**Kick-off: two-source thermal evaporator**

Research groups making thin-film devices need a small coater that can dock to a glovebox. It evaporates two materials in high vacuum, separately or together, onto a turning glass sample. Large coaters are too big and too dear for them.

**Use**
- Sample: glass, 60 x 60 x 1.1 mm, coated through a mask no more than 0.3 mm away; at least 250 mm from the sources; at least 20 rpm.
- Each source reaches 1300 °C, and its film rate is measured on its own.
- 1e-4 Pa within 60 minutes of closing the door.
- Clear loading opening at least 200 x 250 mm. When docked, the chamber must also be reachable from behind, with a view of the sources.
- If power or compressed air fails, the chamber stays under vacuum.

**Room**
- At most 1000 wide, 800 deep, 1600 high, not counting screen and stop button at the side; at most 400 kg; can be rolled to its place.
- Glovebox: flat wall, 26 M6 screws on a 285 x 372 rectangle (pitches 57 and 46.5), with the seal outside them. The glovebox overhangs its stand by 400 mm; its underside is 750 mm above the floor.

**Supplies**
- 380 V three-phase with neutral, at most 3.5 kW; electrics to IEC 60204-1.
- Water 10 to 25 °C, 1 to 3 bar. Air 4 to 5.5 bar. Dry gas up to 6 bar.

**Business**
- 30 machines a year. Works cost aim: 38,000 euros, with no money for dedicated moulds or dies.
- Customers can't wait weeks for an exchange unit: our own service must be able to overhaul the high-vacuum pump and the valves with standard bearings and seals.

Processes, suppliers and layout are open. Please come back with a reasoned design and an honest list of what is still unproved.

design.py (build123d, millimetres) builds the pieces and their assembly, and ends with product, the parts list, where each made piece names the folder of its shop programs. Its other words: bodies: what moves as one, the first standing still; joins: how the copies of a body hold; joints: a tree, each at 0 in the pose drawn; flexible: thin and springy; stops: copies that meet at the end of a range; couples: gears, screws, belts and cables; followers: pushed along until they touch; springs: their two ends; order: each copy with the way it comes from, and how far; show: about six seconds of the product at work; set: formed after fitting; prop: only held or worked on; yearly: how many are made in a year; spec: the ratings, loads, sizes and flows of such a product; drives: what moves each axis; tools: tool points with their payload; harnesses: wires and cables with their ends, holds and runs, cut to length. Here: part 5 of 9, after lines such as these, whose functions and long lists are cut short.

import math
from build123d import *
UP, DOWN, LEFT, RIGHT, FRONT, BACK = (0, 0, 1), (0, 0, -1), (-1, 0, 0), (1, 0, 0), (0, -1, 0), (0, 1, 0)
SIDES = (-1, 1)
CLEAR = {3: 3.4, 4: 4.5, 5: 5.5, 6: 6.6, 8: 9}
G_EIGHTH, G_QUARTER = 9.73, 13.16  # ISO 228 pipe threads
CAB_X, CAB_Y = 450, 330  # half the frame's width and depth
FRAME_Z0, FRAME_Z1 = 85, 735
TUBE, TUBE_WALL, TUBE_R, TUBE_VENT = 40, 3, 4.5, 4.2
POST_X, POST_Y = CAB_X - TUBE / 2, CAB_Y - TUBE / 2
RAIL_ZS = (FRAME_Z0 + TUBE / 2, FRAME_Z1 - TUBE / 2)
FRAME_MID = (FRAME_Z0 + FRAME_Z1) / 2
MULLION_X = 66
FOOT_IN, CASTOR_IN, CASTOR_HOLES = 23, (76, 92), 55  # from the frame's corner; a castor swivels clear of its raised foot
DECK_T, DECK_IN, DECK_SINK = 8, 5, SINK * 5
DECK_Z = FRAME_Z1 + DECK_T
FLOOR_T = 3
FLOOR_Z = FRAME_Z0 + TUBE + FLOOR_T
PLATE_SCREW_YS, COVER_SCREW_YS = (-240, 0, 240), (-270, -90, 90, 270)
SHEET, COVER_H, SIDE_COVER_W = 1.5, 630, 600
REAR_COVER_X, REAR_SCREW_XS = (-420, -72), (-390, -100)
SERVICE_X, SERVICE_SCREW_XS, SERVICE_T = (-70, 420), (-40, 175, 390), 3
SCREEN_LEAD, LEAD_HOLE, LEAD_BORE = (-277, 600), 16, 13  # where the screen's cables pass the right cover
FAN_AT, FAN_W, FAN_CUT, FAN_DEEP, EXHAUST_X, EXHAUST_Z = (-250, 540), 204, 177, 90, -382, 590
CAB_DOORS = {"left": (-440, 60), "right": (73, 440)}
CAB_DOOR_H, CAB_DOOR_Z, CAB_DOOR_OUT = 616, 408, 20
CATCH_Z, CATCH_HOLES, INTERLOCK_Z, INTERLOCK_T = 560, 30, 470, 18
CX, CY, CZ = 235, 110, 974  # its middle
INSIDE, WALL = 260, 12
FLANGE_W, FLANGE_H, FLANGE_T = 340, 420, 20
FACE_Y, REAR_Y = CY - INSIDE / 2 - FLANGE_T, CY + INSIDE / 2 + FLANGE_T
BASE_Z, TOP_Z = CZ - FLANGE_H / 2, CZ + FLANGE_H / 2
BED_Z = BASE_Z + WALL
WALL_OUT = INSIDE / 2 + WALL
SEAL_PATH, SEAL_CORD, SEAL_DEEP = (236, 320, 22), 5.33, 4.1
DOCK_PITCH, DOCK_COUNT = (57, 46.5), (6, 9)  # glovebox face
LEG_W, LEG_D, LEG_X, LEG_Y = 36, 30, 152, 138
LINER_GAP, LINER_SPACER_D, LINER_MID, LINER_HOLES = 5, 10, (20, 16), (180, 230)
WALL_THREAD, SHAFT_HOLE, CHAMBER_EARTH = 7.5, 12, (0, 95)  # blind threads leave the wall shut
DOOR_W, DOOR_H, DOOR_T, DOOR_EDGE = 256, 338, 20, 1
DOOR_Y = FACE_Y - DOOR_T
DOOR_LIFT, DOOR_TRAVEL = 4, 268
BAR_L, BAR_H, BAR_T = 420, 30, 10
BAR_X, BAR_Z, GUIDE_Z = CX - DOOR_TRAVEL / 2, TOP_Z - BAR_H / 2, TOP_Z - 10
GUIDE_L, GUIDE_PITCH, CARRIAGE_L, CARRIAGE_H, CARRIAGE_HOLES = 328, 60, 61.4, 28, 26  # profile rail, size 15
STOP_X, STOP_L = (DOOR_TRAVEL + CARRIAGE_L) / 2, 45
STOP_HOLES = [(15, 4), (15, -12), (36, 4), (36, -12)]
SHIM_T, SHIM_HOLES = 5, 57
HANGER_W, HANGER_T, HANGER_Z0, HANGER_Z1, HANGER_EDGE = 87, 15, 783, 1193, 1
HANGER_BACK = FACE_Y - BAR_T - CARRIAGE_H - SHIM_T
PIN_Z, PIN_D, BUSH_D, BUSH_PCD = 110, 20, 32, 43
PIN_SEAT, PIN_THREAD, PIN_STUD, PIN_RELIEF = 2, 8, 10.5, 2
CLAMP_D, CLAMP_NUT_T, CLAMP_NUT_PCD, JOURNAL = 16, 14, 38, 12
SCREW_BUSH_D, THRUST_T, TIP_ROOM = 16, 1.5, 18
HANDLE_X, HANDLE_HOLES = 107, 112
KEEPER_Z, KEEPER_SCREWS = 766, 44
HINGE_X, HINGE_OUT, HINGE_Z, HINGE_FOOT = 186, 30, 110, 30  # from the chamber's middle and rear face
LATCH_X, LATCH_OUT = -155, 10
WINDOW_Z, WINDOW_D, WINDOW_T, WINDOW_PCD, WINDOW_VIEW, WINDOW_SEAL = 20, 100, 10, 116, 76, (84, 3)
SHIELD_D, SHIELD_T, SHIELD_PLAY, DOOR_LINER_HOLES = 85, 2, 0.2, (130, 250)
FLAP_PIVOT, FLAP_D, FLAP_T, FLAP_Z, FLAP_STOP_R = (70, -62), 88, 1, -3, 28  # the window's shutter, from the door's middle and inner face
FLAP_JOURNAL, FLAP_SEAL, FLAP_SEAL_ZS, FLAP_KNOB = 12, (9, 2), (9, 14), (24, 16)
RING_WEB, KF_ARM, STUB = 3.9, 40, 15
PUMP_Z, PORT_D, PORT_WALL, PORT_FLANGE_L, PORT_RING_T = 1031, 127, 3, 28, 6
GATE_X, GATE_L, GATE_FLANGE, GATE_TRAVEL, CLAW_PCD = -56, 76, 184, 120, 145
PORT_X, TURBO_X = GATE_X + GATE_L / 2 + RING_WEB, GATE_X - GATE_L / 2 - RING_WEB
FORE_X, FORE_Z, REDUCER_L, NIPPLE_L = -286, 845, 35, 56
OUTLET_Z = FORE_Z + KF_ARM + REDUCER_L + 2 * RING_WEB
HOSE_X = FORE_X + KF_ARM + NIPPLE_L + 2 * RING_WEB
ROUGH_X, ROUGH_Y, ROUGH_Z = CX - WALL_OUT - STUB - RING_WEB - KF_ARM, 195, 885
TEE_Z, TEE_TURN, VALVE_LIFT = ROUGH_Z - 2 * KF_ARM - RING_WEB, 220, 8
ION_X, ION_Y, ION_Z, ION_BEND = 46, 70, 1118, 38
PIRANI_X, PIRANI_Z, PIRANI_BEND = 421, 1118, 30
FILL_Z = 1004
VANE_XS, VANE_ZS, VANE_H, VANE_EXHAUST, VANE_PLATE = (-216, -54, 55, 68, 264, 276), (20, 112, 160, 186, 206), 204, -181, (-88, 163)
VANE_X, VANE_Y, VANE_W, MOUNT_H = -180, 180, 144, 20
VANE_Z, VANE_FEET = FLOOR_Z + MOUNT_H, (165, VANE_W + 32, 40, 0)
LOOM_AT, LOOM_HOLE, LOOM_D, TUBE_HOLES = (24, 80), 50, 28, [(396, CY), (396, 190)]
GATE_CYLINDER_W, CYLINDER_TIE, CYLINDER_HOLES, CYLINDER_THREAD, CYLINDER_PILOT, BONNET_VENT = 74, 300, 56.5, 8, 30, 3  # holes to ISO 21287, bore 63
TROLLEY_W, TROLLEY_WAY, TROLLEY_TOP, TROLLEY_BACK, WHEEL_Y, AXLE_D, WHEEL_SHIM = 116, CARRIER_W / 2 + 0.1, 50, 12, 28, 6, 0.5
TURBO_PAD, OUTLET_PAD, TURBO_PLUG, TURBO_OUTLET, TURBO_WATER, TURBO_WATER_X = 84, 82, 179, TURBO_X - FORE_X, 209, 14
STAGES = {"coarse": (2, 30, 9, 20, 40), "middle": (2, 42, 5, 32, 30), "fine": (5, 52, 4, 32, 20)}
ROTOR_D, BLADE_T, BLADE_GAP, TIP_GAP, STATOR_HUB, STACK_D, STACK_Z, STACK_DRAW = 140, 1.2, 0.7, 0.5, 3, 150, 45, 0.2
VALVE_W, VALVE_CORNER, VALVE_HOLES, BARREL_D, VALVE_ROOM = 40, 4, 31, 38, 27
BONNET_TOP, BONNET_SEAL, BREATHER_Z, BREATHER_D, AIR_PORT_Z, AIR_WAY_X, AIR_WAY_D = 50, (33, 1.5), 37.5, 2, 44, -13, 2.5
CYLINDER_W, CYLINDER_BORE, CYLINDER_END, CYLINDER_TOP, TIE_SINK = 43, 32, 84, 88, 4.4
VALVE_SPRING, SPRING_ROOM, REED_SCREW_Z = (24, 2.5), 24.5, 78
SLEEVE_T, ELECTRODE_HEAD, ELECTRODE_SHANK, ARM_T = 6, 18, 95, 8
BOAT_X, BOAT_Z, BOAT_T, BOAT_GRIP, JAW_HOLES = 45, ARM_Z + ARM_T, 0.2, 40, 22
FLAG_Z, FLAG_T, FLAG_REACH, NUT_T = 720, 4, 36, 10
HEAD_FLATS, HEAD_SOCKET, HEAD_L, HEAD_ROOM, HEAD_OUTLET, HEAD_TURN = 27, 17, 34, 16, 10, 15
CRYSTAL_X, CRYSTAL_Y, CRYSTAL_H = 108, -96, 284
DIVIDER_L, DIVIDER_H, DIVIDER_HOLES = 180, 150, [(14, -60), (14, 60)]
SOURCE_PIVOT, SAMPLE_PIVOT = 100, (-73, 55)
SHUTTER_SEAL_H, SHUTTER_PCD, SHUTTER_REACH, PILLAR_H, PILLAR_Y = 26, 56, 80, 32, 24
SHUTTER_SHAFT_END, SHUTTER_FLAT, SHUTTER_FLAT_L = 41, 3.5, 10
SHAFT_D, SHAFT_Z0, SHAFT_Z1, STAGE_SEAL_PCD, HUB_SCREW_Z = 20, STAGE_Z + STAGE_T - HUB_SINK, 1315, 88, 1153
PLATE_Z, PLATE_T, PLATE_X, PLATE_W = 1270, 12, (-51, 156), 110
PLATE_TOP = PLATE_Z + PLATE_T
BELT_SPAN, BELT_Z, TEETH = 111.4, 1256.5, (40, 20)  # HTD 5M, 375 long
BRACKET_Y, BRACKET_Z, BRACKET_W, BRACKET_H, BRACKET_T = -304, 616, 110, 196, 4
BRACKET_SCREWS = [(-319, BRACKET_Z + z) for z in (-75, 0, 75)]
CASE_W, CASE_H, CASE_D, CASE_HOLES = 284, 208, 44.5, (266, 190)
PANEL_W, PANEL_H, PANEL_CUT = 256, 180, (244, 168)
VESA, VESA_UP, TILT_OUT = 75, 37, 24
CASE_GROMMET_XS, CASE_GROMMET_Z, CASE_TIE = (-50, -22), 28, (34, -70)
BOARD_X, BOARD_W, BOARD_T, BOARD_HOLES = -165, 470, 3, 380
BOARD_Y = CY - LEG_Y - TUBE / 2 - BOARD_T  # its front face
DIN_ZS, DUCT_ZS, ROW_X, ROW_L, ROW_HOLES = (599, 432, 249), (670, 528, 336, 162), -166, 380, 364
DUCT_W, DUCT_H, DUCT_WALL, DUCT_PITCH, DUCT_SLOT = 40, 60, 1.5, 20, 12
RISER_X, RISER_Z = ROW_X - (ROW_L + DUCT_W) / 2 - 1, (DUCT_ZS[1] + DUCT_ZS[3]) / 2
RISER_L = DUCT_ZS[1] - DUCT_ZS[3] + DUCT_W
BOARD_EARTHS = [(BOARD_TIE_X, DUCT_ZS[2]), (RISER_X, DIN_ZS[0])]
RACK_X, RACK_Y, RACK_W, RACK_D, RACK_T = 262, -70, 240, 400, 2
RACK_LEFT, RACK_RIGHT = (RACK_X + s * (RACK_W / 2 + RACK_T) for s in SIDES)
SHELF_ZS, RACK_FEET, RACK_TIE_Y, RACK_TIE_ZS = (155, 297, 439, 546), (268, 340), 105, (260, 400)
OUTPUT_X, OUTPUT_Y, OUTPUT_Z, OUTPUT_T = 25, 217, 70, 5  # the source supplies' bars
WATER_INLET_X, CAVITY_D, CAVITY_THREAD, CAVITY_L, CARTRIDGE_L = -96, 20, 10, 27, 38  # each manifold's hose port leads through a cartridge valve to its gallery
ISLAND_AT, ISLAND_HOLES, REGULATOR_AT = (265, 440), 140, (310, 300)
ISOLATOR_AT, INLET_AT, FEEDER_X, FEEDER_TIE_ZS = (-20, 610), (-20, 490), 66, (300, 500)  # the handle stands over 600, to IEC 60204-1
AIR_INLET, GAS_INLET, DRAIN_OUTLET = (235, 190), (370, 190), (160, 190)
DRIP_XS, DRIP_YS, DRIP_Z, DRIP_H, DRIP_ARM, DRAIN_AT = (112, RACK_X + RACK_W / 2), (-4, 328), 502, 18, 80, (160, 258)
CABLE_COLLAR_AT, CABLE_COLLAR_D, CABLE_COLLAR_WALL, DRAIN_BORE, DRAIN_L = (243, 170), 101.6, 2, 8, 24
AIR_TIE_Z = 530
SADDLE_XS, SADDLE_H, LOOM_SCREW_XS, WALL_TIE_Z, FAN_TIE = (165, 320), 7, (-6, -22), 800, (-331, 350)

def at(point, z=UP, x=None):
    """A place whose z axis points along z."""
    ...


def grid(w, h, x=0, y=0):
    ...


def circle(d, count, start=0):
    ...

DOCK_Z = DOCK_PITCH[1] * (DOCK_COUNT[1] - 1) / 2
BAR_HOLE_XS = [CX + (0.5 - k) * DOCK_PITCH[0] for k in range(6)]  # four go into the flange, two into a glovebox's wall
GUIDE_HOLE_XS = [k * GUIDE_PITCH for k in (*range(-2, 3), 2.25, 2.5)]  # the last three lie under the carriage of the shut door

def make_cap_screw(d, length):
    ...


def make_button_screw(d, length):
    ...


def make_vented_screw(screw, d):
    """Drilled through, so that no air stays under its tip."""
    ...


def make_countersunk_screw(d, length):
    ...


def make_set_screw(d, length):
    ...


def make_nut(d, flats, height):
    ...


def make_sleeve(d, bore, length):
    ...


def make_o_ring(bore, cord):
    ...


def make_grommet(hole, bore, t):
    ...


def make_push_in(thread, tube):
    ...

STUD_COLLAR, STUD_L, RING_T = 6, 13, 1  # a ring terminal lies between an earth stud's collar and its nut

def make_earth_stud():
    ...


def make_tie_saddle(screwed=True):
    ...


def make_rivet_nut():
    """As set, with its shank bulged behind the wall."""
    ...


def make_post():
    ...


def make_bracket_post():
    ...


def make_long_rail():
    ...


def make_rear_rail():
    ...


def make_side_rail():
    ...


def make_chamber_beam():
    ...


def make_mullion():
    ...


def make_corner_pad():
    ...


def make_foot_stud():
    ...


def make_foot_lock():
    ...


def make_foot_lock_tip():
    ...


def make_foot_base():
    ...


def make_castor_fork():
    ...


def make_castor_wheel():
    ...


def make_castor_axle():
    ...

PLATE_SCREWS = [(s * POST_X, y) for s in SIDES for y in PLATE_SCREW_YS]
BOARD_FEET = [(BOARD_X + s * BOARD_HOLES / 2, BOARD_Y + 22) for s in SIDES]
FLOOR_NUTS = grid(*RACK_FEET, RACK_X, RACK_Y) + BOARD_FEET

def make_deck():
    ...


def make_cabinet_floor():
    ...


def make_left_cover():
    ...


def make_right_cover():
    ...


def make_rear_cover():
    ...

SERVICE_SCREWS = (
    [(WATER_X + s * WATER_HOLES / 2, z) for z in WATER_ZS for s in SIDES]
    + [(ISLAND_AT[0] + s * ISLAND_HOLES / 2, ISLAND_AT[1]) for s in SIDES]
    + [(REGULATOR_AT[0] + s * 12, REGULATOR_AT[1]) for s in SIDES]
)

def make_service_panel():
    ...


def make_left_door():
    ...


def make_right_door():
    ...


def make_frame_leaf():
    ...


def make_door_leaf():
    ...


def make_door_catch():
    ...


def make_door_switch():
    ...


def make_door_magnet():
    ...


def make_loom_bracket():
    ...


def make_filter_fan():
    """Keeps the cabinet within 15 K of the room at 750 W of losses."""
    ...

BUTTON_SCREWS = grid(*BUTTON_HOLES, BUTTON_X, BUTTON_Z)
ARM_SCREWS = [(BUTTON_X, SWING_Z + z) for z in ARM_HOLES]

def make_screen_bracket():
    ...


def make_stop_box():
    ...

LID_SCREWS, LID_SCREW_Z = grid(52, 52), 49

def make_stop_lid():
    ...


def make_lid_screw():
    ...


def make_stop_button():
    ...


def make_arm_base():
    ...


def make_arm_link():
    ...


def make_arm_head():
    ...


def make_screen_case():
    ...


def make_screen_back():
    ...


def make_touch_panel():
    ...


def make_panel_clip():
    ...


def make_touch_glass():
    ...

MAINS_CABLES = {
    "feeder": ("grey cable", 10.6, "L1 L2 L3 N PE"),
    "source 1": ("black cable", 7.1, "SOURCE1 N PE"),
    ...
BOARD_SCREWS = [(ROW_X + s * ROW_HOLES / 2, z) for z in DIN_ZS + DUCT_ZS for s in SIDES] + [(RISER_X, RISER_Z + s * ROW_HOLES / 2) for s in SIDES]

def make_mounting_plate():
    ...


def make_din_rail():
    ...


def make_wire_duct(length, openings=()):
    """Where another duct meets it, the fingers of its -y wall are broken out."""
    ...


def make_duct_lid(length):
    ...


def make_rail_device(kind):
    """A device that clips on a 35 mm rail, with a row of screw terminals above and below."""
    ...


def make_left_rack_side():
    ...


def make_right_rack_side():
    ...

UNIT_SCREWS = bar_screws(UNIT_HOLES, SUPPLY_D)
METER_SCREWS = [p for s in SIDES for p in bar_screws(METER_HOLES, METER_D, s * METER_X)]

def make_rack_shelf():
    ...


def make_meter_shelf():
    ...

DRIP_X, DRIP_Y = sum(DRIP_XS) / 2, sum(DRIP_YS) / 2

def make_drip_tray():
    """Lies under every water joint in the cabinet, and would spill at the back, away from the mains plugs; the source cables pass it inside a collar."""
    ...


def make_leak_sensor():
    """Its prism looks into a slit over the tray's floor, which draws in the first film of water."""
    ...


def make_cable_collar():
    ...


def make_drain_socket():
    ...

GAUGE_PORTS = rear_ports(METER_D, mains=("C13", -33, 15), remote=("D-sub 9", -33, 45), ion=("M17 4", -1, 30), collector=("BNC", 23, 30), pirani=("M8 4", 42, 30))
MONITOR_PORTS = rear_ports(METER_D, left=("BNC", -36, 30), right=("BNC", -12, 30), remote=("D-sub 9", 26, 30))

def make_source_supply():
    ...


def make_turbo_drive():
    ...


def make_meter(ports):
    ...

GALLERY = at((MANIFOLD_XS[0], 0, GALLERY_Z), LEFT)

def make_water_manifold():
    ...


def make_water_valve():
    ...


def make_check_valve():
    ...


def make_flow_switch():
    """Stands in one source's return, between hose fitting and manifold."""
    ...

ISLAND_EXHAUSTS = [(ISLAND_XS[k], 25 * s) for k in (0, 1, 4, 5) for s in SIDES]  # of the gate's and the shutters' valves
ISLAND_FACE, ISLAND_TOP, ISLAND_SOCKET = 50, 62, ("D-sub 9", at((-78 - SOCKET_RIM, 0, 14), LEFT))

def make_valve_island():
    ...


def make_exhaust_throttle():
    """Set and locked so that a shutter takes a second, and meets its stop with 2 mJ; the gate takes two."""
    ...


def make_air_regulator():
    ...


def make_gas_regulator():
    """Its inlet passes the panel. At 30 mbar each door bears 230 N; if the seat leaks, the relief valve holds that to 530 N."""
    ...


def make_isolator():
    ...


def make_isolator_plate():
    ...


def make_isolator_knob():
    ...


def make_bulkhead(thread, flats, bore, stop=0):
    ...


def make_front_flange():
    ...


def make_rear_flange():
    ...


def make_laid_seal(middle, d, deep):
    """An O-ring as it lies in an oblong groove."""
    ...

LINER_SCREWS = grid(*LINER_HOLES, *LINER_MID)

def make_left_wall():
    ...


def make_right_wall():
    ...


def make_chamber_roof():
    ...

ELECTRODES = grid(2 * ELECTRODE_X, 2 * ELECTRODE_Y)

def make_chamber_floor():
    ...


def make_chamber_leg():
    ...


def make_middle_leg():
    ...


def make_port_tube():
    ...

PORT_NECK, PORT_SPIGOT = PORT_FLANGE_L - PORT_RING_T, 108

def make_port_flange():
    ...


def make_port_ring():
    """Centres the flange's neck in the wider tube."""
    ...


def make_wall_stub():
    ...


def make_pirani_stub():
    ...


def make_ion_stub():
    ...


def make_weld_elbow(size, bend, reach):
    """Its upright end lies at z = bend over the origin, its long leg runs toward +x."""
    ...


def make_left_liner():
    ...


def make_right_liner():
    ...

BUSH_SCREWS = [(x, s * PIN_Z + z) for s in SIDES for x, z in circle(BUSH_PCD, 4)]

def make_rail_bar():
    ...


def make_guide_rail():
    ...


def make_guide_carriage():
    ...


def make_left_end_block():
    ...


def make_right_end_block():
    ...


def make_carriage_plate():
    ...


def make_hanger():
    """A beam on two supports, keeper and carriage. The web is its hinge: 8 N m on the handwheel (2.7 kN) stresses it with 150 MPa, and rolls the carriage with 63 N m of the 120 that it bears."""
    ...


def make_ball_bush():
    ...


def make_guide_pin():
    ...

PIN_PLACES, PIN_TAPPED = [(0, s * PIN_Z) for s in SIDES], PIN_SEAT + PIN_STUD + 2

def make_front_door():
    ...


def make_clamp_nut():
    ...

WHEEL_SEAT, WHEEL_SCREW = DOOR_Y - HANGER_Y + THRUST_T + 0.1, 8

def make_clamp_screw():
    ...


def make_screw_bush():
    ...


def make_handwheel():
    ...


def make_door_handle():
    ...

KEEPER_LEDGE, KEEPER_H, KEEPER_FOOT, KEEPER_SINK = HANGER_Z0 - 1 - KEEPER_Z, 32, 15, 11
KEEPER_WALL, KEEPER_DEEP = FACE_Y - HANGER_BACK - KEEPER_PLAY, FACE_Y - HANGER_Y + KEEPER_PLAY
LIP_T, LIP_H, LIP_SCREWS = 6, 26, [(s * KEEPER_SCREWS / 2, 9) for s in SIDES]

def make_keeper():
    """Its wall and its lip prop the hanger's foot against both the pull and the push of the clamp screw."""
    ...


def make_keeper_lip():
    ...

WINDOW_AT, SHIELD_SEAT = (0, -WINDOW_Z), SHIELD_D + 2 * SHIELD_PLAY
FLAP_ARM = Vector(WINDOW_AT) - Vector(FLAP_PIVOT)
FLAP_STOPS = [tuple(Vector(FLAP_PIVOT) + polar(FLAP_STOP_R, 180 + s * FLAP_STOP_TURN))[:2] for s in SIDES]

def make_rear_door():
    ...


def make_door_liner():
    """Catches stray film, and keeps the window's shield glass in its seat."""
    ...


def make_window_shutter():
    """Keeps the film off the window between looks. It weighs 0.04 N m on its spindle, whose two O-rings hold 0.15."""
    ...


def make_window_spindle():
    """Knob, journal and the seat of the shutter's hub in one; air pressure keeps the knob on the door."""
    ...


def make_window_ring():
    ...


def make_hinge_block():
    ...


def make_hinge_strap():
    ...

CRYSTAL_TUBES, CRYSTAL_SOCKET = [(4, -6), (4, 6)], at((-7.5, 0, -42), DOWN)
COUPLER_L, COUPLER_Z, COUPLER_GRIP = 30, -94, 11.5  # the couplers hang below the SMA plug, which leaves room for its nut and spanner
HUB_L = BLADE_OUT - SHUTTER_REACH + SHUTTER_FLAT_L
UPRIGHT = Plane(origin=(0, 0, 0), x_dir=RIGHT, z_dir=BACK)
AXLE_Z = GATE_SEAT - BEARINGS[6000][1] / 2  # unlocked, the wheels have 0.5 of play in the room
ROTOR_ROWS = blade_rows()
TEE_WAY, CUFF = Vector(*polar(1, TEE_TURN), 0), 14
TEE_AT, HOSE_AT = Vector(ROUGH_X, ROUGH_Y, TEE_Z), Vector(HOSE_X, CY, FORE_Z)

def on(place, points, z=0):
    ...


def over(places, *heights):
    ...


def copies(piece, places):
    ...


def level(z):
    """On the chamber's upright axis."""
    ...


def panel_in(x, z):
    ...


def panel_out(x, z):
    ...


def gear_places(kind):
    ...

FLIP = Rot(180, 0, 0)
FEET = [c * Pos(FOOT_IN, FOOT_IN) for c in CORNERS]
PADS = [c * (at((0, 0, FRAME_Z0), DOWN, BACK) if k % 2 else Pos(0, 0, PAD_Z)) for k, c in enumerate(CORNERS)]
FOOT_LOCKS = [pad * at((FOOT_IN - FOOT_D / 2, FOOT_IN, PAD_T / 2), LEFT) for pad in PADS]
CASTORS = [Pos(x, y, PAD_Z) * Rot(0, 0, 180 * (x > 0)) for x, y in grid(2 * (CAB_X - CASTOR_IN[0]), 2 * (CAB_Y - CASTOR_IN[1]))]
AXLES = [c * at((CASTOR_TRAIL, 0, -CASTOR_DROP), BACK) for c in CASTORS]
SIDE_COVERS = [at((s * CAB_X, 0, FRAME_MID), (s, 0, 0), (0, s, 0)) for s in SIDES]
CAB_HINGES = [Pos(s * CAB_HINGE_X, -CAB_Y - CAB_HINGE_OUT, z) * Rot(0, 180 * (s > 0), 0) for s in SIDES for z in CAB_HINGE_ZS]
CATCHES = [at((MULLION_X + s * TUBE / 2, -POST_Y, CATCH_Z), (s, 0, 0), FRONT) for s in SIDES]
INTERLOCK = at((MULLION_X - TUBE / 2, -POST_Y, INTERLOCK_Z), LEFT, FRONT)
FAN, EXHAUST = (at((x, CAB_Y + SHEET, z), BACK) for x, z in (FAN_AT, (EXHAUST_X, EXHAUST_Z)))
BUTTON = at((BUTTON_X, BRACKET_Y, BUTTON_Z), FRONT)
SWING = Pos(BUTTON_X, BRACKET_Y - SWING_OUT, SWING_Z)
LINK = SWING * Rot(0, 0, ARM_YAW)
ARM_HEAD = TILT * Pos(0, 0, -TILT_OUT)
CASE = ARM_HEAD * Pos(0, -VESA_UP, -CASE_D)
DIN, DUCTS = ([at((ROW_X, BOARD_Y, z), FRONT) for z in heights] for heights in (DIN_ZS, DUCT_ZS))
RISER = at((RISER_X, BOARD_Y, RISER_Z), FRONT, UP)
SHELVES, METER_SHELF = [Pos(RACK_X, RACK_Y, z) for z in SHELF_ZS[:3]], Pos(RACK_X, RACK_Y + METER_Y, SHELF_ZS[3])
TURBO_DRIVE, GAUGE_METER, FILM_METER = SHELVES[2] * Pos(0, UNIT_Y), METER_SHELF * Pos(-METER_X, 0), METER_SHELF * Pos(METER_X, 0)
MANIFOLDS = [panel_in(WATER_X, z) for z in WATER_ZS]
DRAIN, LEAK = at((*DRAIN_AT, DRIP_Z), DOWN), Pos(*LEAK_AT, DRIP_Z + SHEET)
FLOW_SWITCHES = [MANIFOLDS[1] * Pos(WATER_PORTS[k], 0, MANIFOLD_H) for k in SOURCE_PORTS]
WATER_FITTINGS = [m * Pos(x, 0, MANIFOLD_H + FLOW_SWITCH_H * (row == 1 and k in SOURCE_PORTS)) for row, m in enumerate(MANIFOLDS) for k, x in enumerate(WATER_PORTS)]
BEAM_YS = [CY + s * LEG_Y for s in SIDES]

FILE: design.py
TIE_MOUNTS = [
    ("Left wall-1", at((CX - WALL_OUT, CY + (PORT_D + LOOM_D) / 2 + 3, PUMP_Z), LEFT, UP)),
    *[("Side rail-4", at((CAB_X - TUBE, y, RAIL_ZS[1]), LEFT, UP)) for _, y in TUBE_HOLES],
    *[("Right wall-1", at((CX + WALL_OUT, y, WALL_TIE_Z), RIGHT, UP)) for _, y in TUBE_HOLES],
    ("Rear cover-1", at((FAN_TIE[0], CAB_Y, FAN_TIE[1]), FRONT, UP)),
    *[("Left rack side-1", at((RACK_LEFT, RACK_TIE_Y, z), LEFT, UP)) for z in RACK_TIE_ZS],
    ("Gate cylinder-1", at((GATE_X + GATE_CYLINDER_W / 2, CY, PUMP_Z + CYLINDER_TIE), RIGHT, UP)),
    ("Post-3", at((CAB_X - TUBE, POST_Y - 6, AIR_TIE_Z), LEFT, UP)),
    *[("Service panel-1", at((FEEDER_X, CAB_Y, z), FRONT, UP)) for z in FEEDER_TIE_ZS],
]
SADDLES = [at((x, BEAM_YS[0], FRAME_Z1 - TUBE), DOWN) for x in SADDLE_XS] + [at((POST_X, TUBE - CAB_Y, SCREEN_LEAD[1]), BACK)]
SIDE_RAILS = [(s, z) for s in SIDES for z in RAIL_ZS]
RIVET_NUTS = [
    *[(f"Side rail-{k}", Pos(s * POST_X, y, z + TUBE / 2)) for k, (s, z) in enumerate(SIDE_RAILS, 1) for y in PLATE_SCREW_YS],
    *[(f"Side rail-{k}", at((s * CAB_X, y, z), (s, 0, 0))) for k, (s, z) in enumerate(SIDE_RAILS, 1) for y in COVER_SCREW_YS],
    *[(f"Rear rail-{k}", at((x, CAB_Y, z), BACK)) for k, z in enumerate(RAIL_ZS, 1) for x in REAR_SCREW_XS + SERVICE_SCREW_XS],
    *[("Chamber beam-1", at((x, BEAM_YS[0] - TUBE / 2, RAIL_ZS[1]), FRONT)) for x, _ in BOARD_FEET],
    *[("Chamber beam-1", at((x, BEAM_YS[0] + TUBE / 2, RAIL_ZS[1]), BACK)) for x in LOOM_SCREW_XS],
    *zip(("Chamber beam-1", "Chamber beam-1", "Bracket post-1"), SADDLES),
    *[("Bracket post-1", at((CAB_X, y, z), RIGHT)) for y, z in BRACKET_SCREWS],
    *[("Cabinet floor-1", Pos(x, y, FLOOR_Z)) for x, y in FLOOR_NUTS],
]
EARTH_SCREWS = [at((x, BOARD_Y, z), FRONT, out) for (x, z), out in zip(BOARD_EARTHS, (LEFT, UP))] + [level(BASE_Z) * at((*CHAMBER_EARTH, 0), DOWN)]
# Earth studs in pairs, frame and panel, each with its x toward the bond; the last two take the bonds of plate and chamber.
EARTH_STUDS = [
    *[
        stud
        for s, post, door in zip(SIDES, ("Post-1", "Bracket post-1"), ("Left door-1", "Right door-1"))
        for stud in ((post, at((s * (CAB_X - TUBE), -POST_Y, 320), (-s, 0, 0), UP)), (door, at((s * 385, SHEET - CAB_Y - CAB_DOOR_OUT, 480), BACK, DOWN)))
    ],
    *[
        stud
        for s, rail, cover in zip(SIDES, ("Side rail-2", "Side rail-4"), ("Left cover-1", "Right cover-1"))
        for stud in ((rail, at((s * (CAB_X - TUBE), -140, RAIL_ZS[1]), (-s, 0, 0), DOWN)), (cover, at((s * CAB_X, -210, 660), (-s, 0, 0), DOWN)))
    ],
    *[
        stud
        for x, cover in ((-190, "Rear cover-1"), (310, "Service panel-1"))
        for stud in (("Rear rail-2", at((x, POST_Y, FRAME_Z1 - TUBE), DOWN)), (cover, at((x + 75, CAB_Y, 660), FRONT, DOWN)))
    ],
    ("Long rail-2", at((-100, TUBE - CAB_Y, RAIL_ZS[1]), BACK, LEFT)),
    ("Deck-1", at((-200, -190, FRAME_Z1), DOWN, FRONT)),
    ("Side rail-2", at((TUBE - CAB_X, -110, RAIL_ZS[1]), RIGHT, DOWN)),
    ("Chamber beam-2", at((350, BEAM_YS[1] - TUBE / 2, RAIL_ZS[1]), FRONT, LEFT)),
]

FACE, REAR = at((CX, FACE_Y, CZ), FRONT), at((CX, REAR_Y, CZ), BACK)
LEFT_IN, RIGHT_IN = (at((CX + s * INSIDE / 2, CY, CZ), RIGHT) for s in SIDES)
GUIDE = at((BAR_X, FACE_Y - BAR_T, GUIDE_Z), FRONT)
CARRIAGE = GUIDE * Pos(DOOR_TRAVEL / 2, 0)
HANGER, DOOR, KEEPER = at((CX, HANGER_BACK, CZ), FRONT), at((CX, DOOR_Y, CZ), FRONT), at((CX, FACE_Y, KEEPER_Z), FRONT)
REAR_HINGES = on(REAR, [(HINGE_X, s * HINGE_Z) for s in SIDES])
LATCH, WINDOW = REAR * Pos(LATCH_X, 0), REAR * Pos(0, -WINDOW_Z, DOOR_T)
FLAP = REAR * at((*FLAP_PIVOT, 0), UP, FLAP_ARM)
FLAGS = [level(FLAG_Z) * Pos(x, y) * Rot(0, 0, 180 * (x > 0)) for x, y in ELECTRODES]
LUGS = [f * Pos(FLAG_REACH, 0) * FLIP for f in FLAGS] + [unit * Pos(s * OUTPUT_X, OUTPUT_Y, OUTPUT_Z + OUTPUT_T) * Rot(0, 0, 90) for unit in SHELVES[:2] for s in SIDES]
WATER_HEADS = [level(BED_Z + SLEEVE_T - ELECTRODE_SHANK) * Pos(x, y) * Rot(0, 0, 180 * (y > 0) - math.copysign(HEAD_TURN, x * y)) for x, y in ELECTRODES]
HEAD_INLETS = [h * Pos(0, 0, -HEAD_L) * FLIP for h in WATER_HEADS]
HEAD_OUTLETS = [h * at((0, HEAD_FLATS / 2, -HEAD_OUTLET), BACK) for h in WATER_HEADS]
JAWS = on(level(BOAT_Z + BOAT_T), grid(2 * BOAT_X, 2 * BOAT_GRIP))
CRYSTALS = [level(BED_Z) * Pos(s * CRYSTAL_X, CRYSTAL_Y) * Rot(0, 0, 180 * (s > 0)) for s in SIDES]
COUPLERS = [level(BED_Z + COUPLER_Z) * Pos(s * (CRYSTAL_X - x), CRYSTAL_Y + y) for s in SIDES for x, y in CRYSTAL_TUBES]
SHUTTERS = [at((CX + s * SOURCE_PIVOT, CY, BASE_Z), DOWN, (s, 0, 0)) for s in SIDES] + [level(TOP_Z) * Pos(*SAMPLE_PIVOT)]
ACTUATORS = [s * Rot(0, 0, 180) for s in SHUTTERS[:2]] + SHUTTERS[2:]
SHUTTER_HUBS = [*over(SHUTTERS, -SHUTTER_REACH), FLAP * Pos(0, 0, FLAP_Z + SHEET - HUB_L + SHUTTER_FLAT_L) * FLIP]
MOTOR = level(PLATE_TOP) * Pos(BELT_SPAN, 0)
SENSOR = at((CX, CY - PLATE_W / 2, PLATE_Z + 5), FRONT)

PLATE_FIXINGS = [  # mounting plate, cabinet floor, rack, keeper lip
    *[at((x, BOARD_Y, RAIL_ZS[1]), FRONT) for x, _ in BOARD_FEET],
    *on(Pos(0, 0, FLOOR_Z + BOARD_T), BOARD_FEET),
    *on(Pos(0, 0, FLOOR_Z), PLATE_SCREWS),
    *on(Pos(RACK_X, RACK_Y, FLOOR_Z + RACK_T), grid(*RACK_FEET)),
    *on(KEEPER, LIP_SCREWS, KEEPER_DEEP + LIP_T),
]
BRACKET_FIXINGS = [  # screen bracket, tie saddles, loom bracket
    *[at((CAB_X + BRACKET_T, y, z), RIGHT) for y, z in BRACKET_SCREWS],
    *over(SADDLES, 2),
    *[at((x, BEAM_YS[0] + TUBE / 2 + RACK_T, RAIL_ZS[1]), BACK) for x in LOOM_SCREW_XS],
]
COVER_SCREWS = [
    *[p for c in SIDE_COVERS for p in on(c, [(y, z - FRAME_MID) for y in COVER_SCREW_YS for z in RAIL_ZS], SHEET)],
    *[at((x, CAB_Y + SHEET, z), BACK) for x in REAR_SCREW_XS for z in RAIL_ZS],
    *[panel_out(x, z) for x in SERVICE_SCREW_XS for z in RAIL_ZS],
]
GATE, TURBO = at((GATE_X, CY, PUMP_Z), RIGHT), at((TURBO_X, CY, PUMP_Z), LEFT)
GATE_FACES = [at((GATE_X + s * GATE_L / 2, CY, PUMP_Z), (s, 0, 0)) for s in (1, -1)]
CLAWS = [face * Rot(0, 0, 22.5 + 45 * k) * Pos(CLAW_PCD / 2, 0) for face in GATE_FACES for k in range(8)]
GATE_HALVES, GATE_UP = [GATE, GATE * Rot(0, 180, 0)], GATE * UPRIGHT.location
GATE_WHEELS = [GATE * at((x, y, AXLE_Z), (math.copysign(1, x), 0, 0)) for x, y in grid(TROLLEY_W, 2 * WHEEL_Y)]
TURBO_EXIT, TURBO_SOCKET = TURBO * at((0, OUTLET_PAD, TURBO_OUTLET), BACK), TURBO * at((0, -TURBO_PAD, TURBO_PLUG), FRONT)
TURBO_NIPPLES = [TURBO * at((s * TURBO_WATER_X, -TURBO_PAD, TURBO_WATER), FRONT) for s in SIDES]
SPACERS = {stage: [TURBO * Pos(0, 0, z - BLADE_GAP) for kind, z, _ in ROTOR_ROWS if kind == stage] for stage in STAGES}
STATORS = {stage: [TURBO * Pos(0, 0, z + BLADE_GAP) * Rot(0, 0, turn) for kind, _, z in ROTOR_ROWS if kind == stage for turn in (0, 180)] for stage in STAGES}
VALVES = [at((FORE_X, CY, FORE_Z), DOWN), at((ROUGH_X, ROUGH_Y, ROUGH_Z), LEFT, DOWN)]
AIR_ELBOWS = [v * at((-VALVE_W / 2, 0, AIR_PORT_Z), LEFT, mouth) for v, mouth in zip(VALVES, (DOWN, FRONT))]
REEDS = [v * at((CYLINDER_W / 2, 0, REED_SCREW_Z), RIGHT, DOWN) for v in VALVES]
VANE = Pos(VANE_X, VANE_Y, VANE_Z)
ION = Pos(ION_X, ION_Y, ION_Z + ION_BEND + STUB + RING_WEB)
PIRANI = Pos(PIRANI_X, CY, PIRANI_Z + PIRANI_BEND + STUB + RING_WEB)
FILL = at((CX + WALL_OUT + STUB + RING_WEB, CY, FILL_Z), RIGHT)
HALF_WEB = RING_WEB / 2
KF16_JOINTS = [
    Pos(FORE_X, CY, FORE_Z + KF_ARM + HALF_WEB) * Rot(0, 0, 180),  # reducer, foreline valve
    at((FORE_X + KF_ARM + HALF_WEB, CY, FORE_Z), RIGHT, UP),  # foreline valve, pipe
    at((HOSE_X - HALF_WEB, CY, FORE_Z), RIGHT, FRONT),  # pipe, hose
    at((ROUGH_X + KF_ARM + HALF_WEB, ROUGH_Y, ROUGH_Z), RIGHT, BACK),  # chamber, roughing valve
    Pos(ROUGH_X, ROUGH_Y, TEE_Z + KF_ARM + HALF_WEB) * Rot(0, 0, 180),  # roughing valve, tee
    at(TEE_AT + TEE_WAY * (KF_ARM + HALF_WEB), TEE_WAY, UP),  # tee, hose
    Pos(ROUGH_X, ROUGH_Y, TEE_Z - KF_ARM - HALF_WEB) * Rot(0, 0, 180),  # tee, pump hose
    PIRANI * Pos(0, 0, -HALF_WEB) * Rot(0, 0, 90),
    FILL * Pos(0, 0, -HALF_WEB) * Rot(0, 0, 180),
]
KF25_JOINTS = [
    ION * Pos(0, 0, -HALF_WEB) * Rot(0, 0, 180),
    VANE * Pos(0, 0, VANE_H + HALF_WEB),
    VANE * Pos(VANE_EXHAUST, 0, VANE_H + HALF_WEB) * Rot(0, 0, 180),
]
KF40_JOINT = Pos(FORE_X, CY, OUTLET_Z - HALF_WEB) * Rot(0, 0, 135)


if __name__ == "__main__":
    assembly = Compound(children=[
        *copies(make_post(), [at((x, y, FRAME_MID), RIGHT, UP) for x, y in ((-POST_X, -POST_Y), (-POST_X, POST_Y), (POST_X, POST_Y))]),  # Post
        at((POST_X, -POST_Y, FRAME_MID), RIGHT, UP) * make_bracket_post(),  # Bracket post-1
        *copies(make_long_rail(), [Pos(0, -POST_Y, z) for z in RAIL_ZS] + [Pos(0, y, RAIL_ZS[0]) for y in (-100, 60)]),  # Long rail
        *copies(make_rear_rail(), [at((0, POST_Y, z), BACK) for z in RAIL_ZS]),  # Rear rail
        *copies(make_side_rail(), [Pos(s * POST_X, 0, z) * Rot(0, 0, 90 * s) for s, z in SIDE_RAILS]),  # Side rail
        *copies(make_chamber_beam(), [Pos(0, CY + s * LEG_Y, RAIL_ZS[1]) for s in SIDES]),  # Chamber beam
        at((MULLION_X, -POST_Y, FRAME_MID), RIGHT, UP) * make_mullion(),  # Mullion-1
        *copies(make_corner_pad(), PADS),  # Corner pad
        *copies(make_foot_lock(), FOOT_LOCKS),  # Foot lock
        *copies(make_foot_lock_tip(), FOOT_LOCKS),  # Foot lock tip
        *copies(make_foot_stud(), FEET),  # Foot stud
        *copies(make_foot_base(), FEET),  # Foot base
        *copies(make_castor_fork(), CASTORS),  # Castor fork
        *copies(make_castor_wheel(), AXLES),  # Castor wheel
        *copies(make_castor_axle(), AXLES),  # Castor axle
        *copies(make_button_screw(6, 12), [p * FLIP for c in CASTORS for p in on(c, grid(CASTOR_HOLES, CASTOR_HOLES), -3)]),  # Castor screw
        Pos(0, 0, FRAME_Z1) * make_deck(),  # Deck-1
        *copies(make_rivet_nut(), [place for _, place in RIVET_NUTS]),  # Rivet nut
        *copies(make_countersunk_screw(5, 20), on(Pos(0, 0, DECK_Z), PLATE_SCREWS)),  # Deck screw
        Pos(*LOOM_AT, FRAME_Z1) * make_grommet(LOOM_HOLE, LOOM_HOLE - 4, DECK_T),  # Loom grommet-1
        *copies(make_grommet(LEAD_HOLE, LEAD_BORE, DECK_T), on(Pos(0, 0, FRAME_Z1), TUBE_HOLES)),  # Tube grommet
        at((LOOM_AT[0] - LOOM_D / 2, BEAM_YS[0] + TUBE / 2, RAIL_ZS[1]), LEFT) * make_loom_bracket(),  # Loom bracket-1
        *copies(make_tie_saddle(), SADDLES),  # Tie saddle
        *copies(make_tie_saddle(screwed=False), [place for _, place in TIE_MOUNTS]),  # Tie mount
        *copies(make_earth_stud(), [place for _, place in EARTH_STUDS]),  # Earth stud
        *copies(make_nut(5, 8, 4.7), [place * Pos(0, 0, STUD_COLLAR + RING_T) for _, place in EARTH_STUDS]),  # Earth nut
        *copies(make_button_screw(5, 6), [place * Pos(0, 0, RING_T) for place in EARTH_SCREWS]),  # Earth screw
        Pos(0, 0, FLOOR_Z - FLOOR_T) * make_cabinet_floor(),  # Cabinet floor-1
        SIDE_COVERS[0] * make_left_cover(),  # Left cover-1
        SIDE_COVERS[1] * make_right_cover(),  # Right cover-1
        *copies(make_button_screw(5, 16), COVER_SCREWS),  # Cover screw
        at((CAB_X, *SCREEN_LEAD), RIGHT) * make_grommet(LEAD_HOLE, LEAD_BORE, SHEET),  # Cover grommet-1
        at((0, CAB_Y + SHEET, FRAME_MID), FRONT) * make_rear_cover(),  # Rear cover-1
        FAN * make_filter_fan(),  # Filter fan-1
        *copies(make_bulkhead(22, 27, 12, 2), [EXHAUST, panel_out(*DRAIN_OUTLET)]),  # Exhaust union
        *copies(make_nut(22, 27, 5), [panel_in(EXHAUST_X, EXHAUST_Z), panel_in(*DRAIN_OUTLET)]),  # Exhaust nut
        at((0, CAB_Y + SERVICE_T, FRAME_MID), FRONT) * make_service_panel(),  # Service panel-1
        at((sum(CAB_DOORS["left"]) / 2, -CAB_Y - CAB_DOOR_OUT, CAB_DOOR_Z), BACK) * make_left_door(),  # Left door-1
        at((sum(CAB_DOORS["right"]) / 2, -CAB_Y - CAB_DOOR_OUT, CAB_DOOR_Z), BACK) * make_right_door(),  # Right door-1
        *copies(make_frame_leaf(), CAB_HINGES),  # Frame leaf
        *copies(make_door_leaf(), CAB_HINGES),  # Door leaf
        *copies(make_door_catch(), CATCHES),  # Door catch
        *copies(make_button_screw(4, 10), [c * Pos(0, s * CATCH_HOLES / 2, 3) for c in CATCHES for s in SIDES]),  # Catch screw
        INTERLOCK * make_door_switch(),  # Door switch-1
        INTERLOCK * make_door_magnet(),  # Door magnet-1
        *copies(make_button_screw(4, 25), [INTERLOCK * Pos(0, s * CATCH_HOLES / 2, INTERLOCK_T) for s in SIDES]),  # Door switch screw
        at((CAB_X, BRACKET_Y + BRACKET_T, BRACKET_Z), FRONT) * make_screen_bracket(),  # Screen bracket-1
        *copies(make_button_screw(5, 16), BRACKET_FIXINGS),  # Bracket screw
        *copies(make_button_screw(6, 12), [at((x, BRACKET_Y + BRACKET_T, z), BACK) for x, z in ARM_SCREWS]),  # Arm screw
        BUTTON * make_stop_box(),  # Stop box-1
        BUTTON * make_stop_lid(),  # Stop lid-1
        *copies(make_lid_screw(), on(BUTTON, LID_SCREWS, LID_SCREW_Z)),  # Stop lid screw
        BUTTON * make_stop_button(),  # Stop button-1
        *copies(make_button_screw(4, 10), [at((x, BRACKET_Y + BRACKET_T, z), BACK) for x, z in BUTTON_SCREWS] + on(CASE, grid(*CASE_HOLES), CASE_D)),  # Case screw
        SWING * make_arm_base(),  # Arm base-1
        LINK * make_arm_link(),  # Arm link-1
        ARM_HEAD * make_arm_head(),  # Arm head-1
        *copies(make_button_screw(4, 6), on(ARM_HEAD, grid(VESA, VESA), 3)),  # Arm head screw
        CASE * make_screen_case(),  # Screen case-1
        *copies(make_sleeve(8, 4, CASE_D - SHEET - 3), on(CASE, grid(*CASE_HOLES), SHEET)),  # Screen standoff
        CASE * Pos(0, 0, CASE_D - 3) * make_screen_back(),  # Screen back-1
        *copies(make_grommet(14, 8, SHEET), [CASE * at((x, -CASE_H / 2, CASE_GROMMET_Z), BACK) for x in CASE_GROMMET_XS]),  # Screen grommet
        CASE * make_touch_panel(),  # Touch panel-1
        CASE * make_touch_glass(),  # Touch glass-1
        *copies(make_panel_clip(), [CASE * Pos(x, y) * Rot(0, 0, 180 * (y < 0)) for x, y in grid(180, PANEL_CUT[1] - 0.4)]),  # Panel clip
        at((BOARD_X, BOARD_Y, FLOOR_Z), BACK, LEFT) * make_mounting_plate(),  # Mounting plate-1
        *copies(make_button_screw(5, 16), PLATE_FIXINGS),  # Plate screw
        *copies(make_din_rail(), DIN),  # DIN rail
        *copies(make_wire_duct(ROW_L), DUCTS),  # Wire duct
        *copies(make_duct_lid(ROW_L), [duct * Pos(0, 0, DUCT_H) for duct in DUCTS]),  # Duct lid
        RISER * make_wire_duct(RISER_L, [z - RISER_Z for z in DUCT_ZS[1:]]),  # Riser duct-1
        RISER * Pos(0, 0, DUCT_H) * make_duct_lid(RISER_L),  # Riser lid-1
        *copies(make_button_screw(4, 6), [at((x, BOARD_Y - 1, z), FRONT) for x, z in BOARD_SCREWS]),  # DIN screw
        *copies(make_rail_device("Rail stop"), gear_places("Rail stop")),  # Rail stop
        *copies(make_rail_device("Signal terminals"), gear_places("Signal terminals")),  # Signal terminals
        *copies(make_rail_device("Mains terminals"), gear_places("Mains terminals")),  # Mains terminals
        *copies(make_rail_device("Main breaker"), gear_places("Main breaker")),  # Main breaker
        *copies(make_rail_device("Main contactor"), gear_places("Main contactor")),  # Main contactor
        *copies(make_rail_device("Branch breaker"), gear_places("Branch breaker")),  # Branch breaker
        *copies(make_rail_device("Contactor"), gear_places("Contactor")),  # Contactor
        *copies(make_rail_device("Control supply"), gear_places("Control supply")),  # Control supply
        *copies(make_rail_device("Control breaker"), gear_places("Control breaker")),  # Control breaker
        *copies(make_rail_device("Safety relay"), gear_places("Safety relay")),  # Safety relay
        *copies(make_rail_device("Controller"), gear_places("Controller")),  # Controller
        *copies(make_rail_device("Analogue module"), gear_places("Analogue module")),  # Analogue module
        *copies(make_rail_device("Stepper drive"), gear_places("Stepper drive")),  # Stepper drive
        at((RACK_X - RACK_W / 2, RACK_Y, FLOOR_Z), LEFT, FRONT) * make_left_rack_side(),  # Left rack side-1
        at((RACK_X + RACK_W / 2, RACK_Y, FLOOR_Z), RIGHT) * make_right_rack_side(),  # Right rack side-1
        *copies(make_rack_shelf(), [s * Rot(0, 180, 0) for s in SHELVES]),  # Rack shelf
        METER_SHELF * Rot(0, 180, 0) * make_meter_shelf(),  # Meter shelf-1
        Pos(DRIP_X, DRIP_Y, DRIP_Z) * make_drip_tray(),  # Drip tray-1
        Pos(*CABLE_COLLAR_AT, DRIP_Z + SHEET) * make_cable_collar(),  # Cable collar-1
        DRAIN * make_drain_socket(),  # Drain socket-1

        LEAK * make_leak_sensor(),  # Leak sensor-1
        *copies(make_source_supply(), SHELVES[:2]),  # Source supply
        TURBO_DRIVE * make_turbo_drive(),  # Turbo drive-1
        GAUGE_METER * make_meter(GAUGE_PORTS),  # Gauge controller-1
        FILM_METER * make_meter(MONITOR_PORTS),  # Thickness monitor-1
        *copies(make_button_screw(4, 10), [p * FLIP for s in SHELVES for p in on(s, UNIT_SCREWS, -RACK_T)] + [p * FLIP for p in on(METER_SHELF, METER_SCREWS, -RACK_T)]),  # Shelf screw
        *copies(make_water_manifold(), MANIFOLDS),  # Water manifold
        MANIFOLDS[0] * GALLERY * make_water_valve(),  # Water valve-1
        MANIFOLDS[1] * GALLERY * make_check_valve(),  # Check valve-1
        *copies(make_flow_switch(), FLOW_SWITCHES),  # Flow switch
        *copies(make_push_in(G_QUARTER, 10), [m * Pos(WATER_INLET_X, 0) * FLIP for m in MANIFOLDS]),  # Water port
        *copies(make_push_in(G_EIGHTH, 6), WATER_FITTINGS + HEAD_INLETS + HEAD_OUTLETS),  # Water fitting
        panel_in(*ISLAND_AT) * make_valve_island(),  # Valve island-1
        *copies(make_exhaust_throttle(), on(panel_in(*ISLAND_AT), ISLAND_EXHAUSTS, ISLAND_FACE)),  # Exhaust throttle
        panel_in(*REGULATOR_AT) * make_air_regulator(),  # Air regulator-1
        *copies(make_button_screw(5, 10), [panel_out(*p) for p in SERVICE_SCREWS]),  # Service screw
        panel_out(*ISOLATOR_AT) * make_isolator(),  # Isolator-1
        panel_out(*ISOLATOR_AT) * make_isolator_plate(),  # Isolator plate-1
        panel_out(*ISOLATOR_AT) * make_isolator_knob(),  # Isolator knob-1
        panel_out(*INLET_AT) * make_bulkhead(20, 24, MAINS_CABLES["feeder"][1]),  # Mains gland-1
        panel_in(*INLET_AT) * make_nut(20, 26, 6),  # Gland nut-1
        panel_out(*AIR_INLET) * make_bulkhead(14, 17, 6),  # Bulkhead union-1
        panel_in(*GAS_INLET) * make_gas_regulator(),  # Gas regulator-1
        *copies(make_nut(14, 17, 4), [panel_in(*AIR_INLET), panel_out(*GAS_INLET)]),  # Bulkhead nut
        FACE * make_front_flange(),  # Front flange-1
        REAR * make_rear_flange(),  # Rear flange-1
        LEFT_IN * Pos(0, 0, -WALL) * make_left_wall(),  # Left wall-1
        RIGHT_IN * make_right_wall(),  # Right wall-1
        level(TOP_Z - WALL) * make_chamber_roof(),  # Chamber roof-1
        level(BASE_Z) * make_chamber_floor(),  # Chamber floor-1
        *copies(make_chamber_leg(), [level(DECK_Z) * Pos(x, y) * Rot(0, 0, 180 * (y > 0)) for x, y in grid(2 * LEG_X, 2 * LEG_Y)]),  # Chamber leg
        Pos(CX, FACE_Y + FLANGE_T / 2, DECK_Z) * make_middle_leg(),  # Middle leg-1
        *copies(make_cap_screw(8, 20), [p * FLIP for p in on(level(FRAME_Z1 - TUBE_WALL), grid(2 * LEG_X, 2 * LEG_Y))]),  # Leg screw
        at((PORT_X, CY, PUMP_Z), RIGHT) * make_port_flange(),  # Port flange-1
        at((PORT_X + PORT_NECK, CY, PUMP_Z), RIGHT) * make_port_ring(),  # Port ring-1
        at((PORT_X + PORT_FLANGE_L, CY, PUMP_Z), RIGHT) * make_port_tube(),  # Port tube-1
        *copies(make_wall_stub(), [at((CX - WALL_OUT - STUB, ROUGH_Y, ROUGH_Z), RIGHT), at((CX + WALL_OUT + STUB, CY, FILL_Z), LEFT)]),  # Wall stub
        Pos(ION_X, ION_Y, ION_Z) * make_weld_elbow(25, ION_BEND, CX - INSIDE / 2 - ION_X),  # Ion elbow-1
        ION * Pos(0, 0, -RING_WEB) * FLIP * make_ion_stub(),  # Ion stub-1
        Pos(PIRANI_X, CY, PIRANI_Z) * Rot(0, 0, 180) * make_weld_elbow(16, PIRANI_BEND, PIRANI_X - CX - INSIDE / 2),  # Pirani elbow-1
        PIRANI * Pos(0, 0, -RING_WEB) * FLIP * make_pirani_stub(),  # Pirani stub-1
        *copies(make_laid_seal(SEAL_PATH, SEAL_CORD, SEAL_DEEP), [FACE, REAR]),  # Door seal
        LEFT_IN * Pos(0, 0, LINER_GAP) * make_left_liner(),  # Left liner-1
        RIGHT_IN * Pos(0, 0, -LINER_GAP - 1) * make_right_liner(),  # Right liner-1
        *copies(make_sleeve(LINER_SPACER_D, CLEAR[4], LINER_GAP), on(LEFT_IN, LINER_SCREWS) + on(RIGHT_IN, LINER_SCREWS, -LINER_GAP) + on(REAR, FLAP_STOPS, -LINER_GAP - 1)),  # Liner spacer
        *copies(make_vented_screw(make_button_screw(4, 12), 4), on(LEFT_IN, LINER_SCREWS, LINER_GAP + 1) + [p * FLIP for p in on(RIGHT_IN, LINER_SCREWS, -LINER_GAP - 1) + on(REAR, FLAP_STOPS, -LINER_GAP - 1)]),  # Liner screw
        at((BAR_X, FACE_Y, BAR_Z), FRONT) * make_rail_bar(),  # Rail bar-1
        *copies(make_button_screw(6, 20), on(FACE, [(x - CX, DOCK_Z) for x in BAR_HOLE_XS[:4]], BAR_T)),  # Bar screw
        GUIDE * make_guide_rail(),  # Guide rail-1
        CARRIAGE * make_guide_carriage(),  # Guide carriage-1
        *copies(make_cap_screw(4, 18), on(GUIDE, [(x, 0) for x in GUIDE_HOLE_XS], 9.7)),  # Guide screw
        GUIDE * Pos(-STOP_X, 0) * make_left_end_block(),  # Left end block-1
        GUIDE * Pos(STOP_X, 0) * make_right_end_block(),  # Right end block-1
        *copies(make_cap_screw(4, 25), on(GUIDE, [(s * (STOP_X + x), z) for s in SIDES for x, z in STOP_HOLES[:2]], 16)),  # Long block screw
        *copies(make_cap_screw(4, 16), on(GUIDE, [(s * (STOP_X + x), z) for s in SIDES for x, z in STOP_HOLES[2:]], 8)),  # Short block screw
        CARRIAGE * Pos(0, 0, CARRIAGE_H) * make_carriage_plate(),  # Carriage plate-1
        HANGER * make_hanger(),  # Hanger-1
        *copies(make_cap_screw(4, 20), on(HANGER, grid(CARRIAGE_HOLES, CARRIAGE_HOLES, 0, GUIDE_Z - CZ), HANGER_T - 4)),  # Carriage screw
        *copies(make_cap_screw(4, 16), on(HANGER, grid(SHIM_HOLES, CARRIAGE_HOLES, 0, GUIDE_Z - CZ), HANGER_T - 4)),  # Hanger screw
        *copies(make_ball_bush(), on(HANGER, [(0, s * PIN_Z) for s in SIDES], HANGER_T)),  # Ball bush
        *copies(make_cap_screw(5, 12), on(HANGER, BUSH_SCREWS, HANGER_T + 2.9)),  # Bush screw
        *copies(make_guide_pin(), on(DOOR, PIN_PLACES, -PIN_SEAT)),  # Guide pin
        DOOR * make_front_door(),  # Front door-1
        DOOR * make_clamp_nut(),  # Clamp nut-1
        *copies(make_cap_screw(5, 16), on(DOOR, circle(CLAMP_NUT_PCD, 4, 45), 6) + on(level(TOP_Z + 10), circle(STAGE_SEAL_PCD, 6))),  # Flange screw
        DOOR * make_clamp_screw(),  # Clamp screw-1
        HANGER * make_screw_bush(),  # Screw bush-1
        HANGER * Pos(0, 0, HANGER_T) * make_sleeve(24, JOURNAL + 0.2, THRUST_T),  # Thrust washer-1
        DOOR * Pos(0, 0, WHEEL_SEAT) * make_handwheel(),  # Handwheel-1
        DOOR * at((0, 13, WHEEL_SEAT + WHEEL_SCREW), BACK) * make_set_screw(5, 8),  # Handwheel screw-1
        *copies(make_door_handle(), on(DOOR, [(s * HANDLE_X, 0) for s in SIDES])),  # Door handle
        *copies(make_cap_screw(6, 40), on(DOOR, grid(2 * HANDLE_X, HANDLE_HOLES), 29)),  # Handle screw
        KEEPER * make_keeper(),  # Keeper-1
        *copies(make_cap_screw(6, 25), on(FACE, [(s * DOCK_PITCH[0] / 2, -DOCK_Z) for s in SIDES], KEEPER_FOOT)),  # Keeper screw
        KEEPER * Pos(0, 0, KEEPER_DEEP) * make_keeper_lip(),  # Keeper lip-1
        REAR * make_rear_door(),  # Rear door-1
        WINDOW * Pos(0, 0, -0.75) * make_o_ring(*WINDOW_SEAL),  # Window seal-1
        WINDOW * make_sleeve(WINDOW_D, 0, WINDOW_T),  # Window-1
        WINDOW * Pos(0, 0, WINDOW_T) * make_sleeve(WINDOW_D, 80, 1),  # Window cushion-1
        WINDOW * make_window_ring(),  # Window ring-1
        REAR * Pos(*WINDOW_AT) * make_sleeve(SHIELD_D, 0, SHIELD_T),  # Shield glass-1
        REAR * Pos(0, 0, -1) * make_door_liner(),  # Door liner-1
        *copies(make_vented_screw(make_button_screw(4, 8), 4), [p * FLIP for p in on(REAR, grid(*DOOR_LINER_HOLES), -1)] + on(level(BED_Z + SHEET), DIVIDER_HOLES)),  # Shield screw
        FLAP * make_window_spindle(),  # Window spindle-1
        *copies(make_o_ring(*FLAP_SEAL), over([FLAP], *FLAP_SEAL_ZS)),  # Spindle seal
        FLAP * Pos(0, 0, FLAP_Z) * make_window_shutter(),  # Window shutter-1
        *copies(make_hinge_block(), REAR_HINGES),  # Hinge block
        *copies(make_hinge_strap(), REAR_HINGES),  # Hinge strap
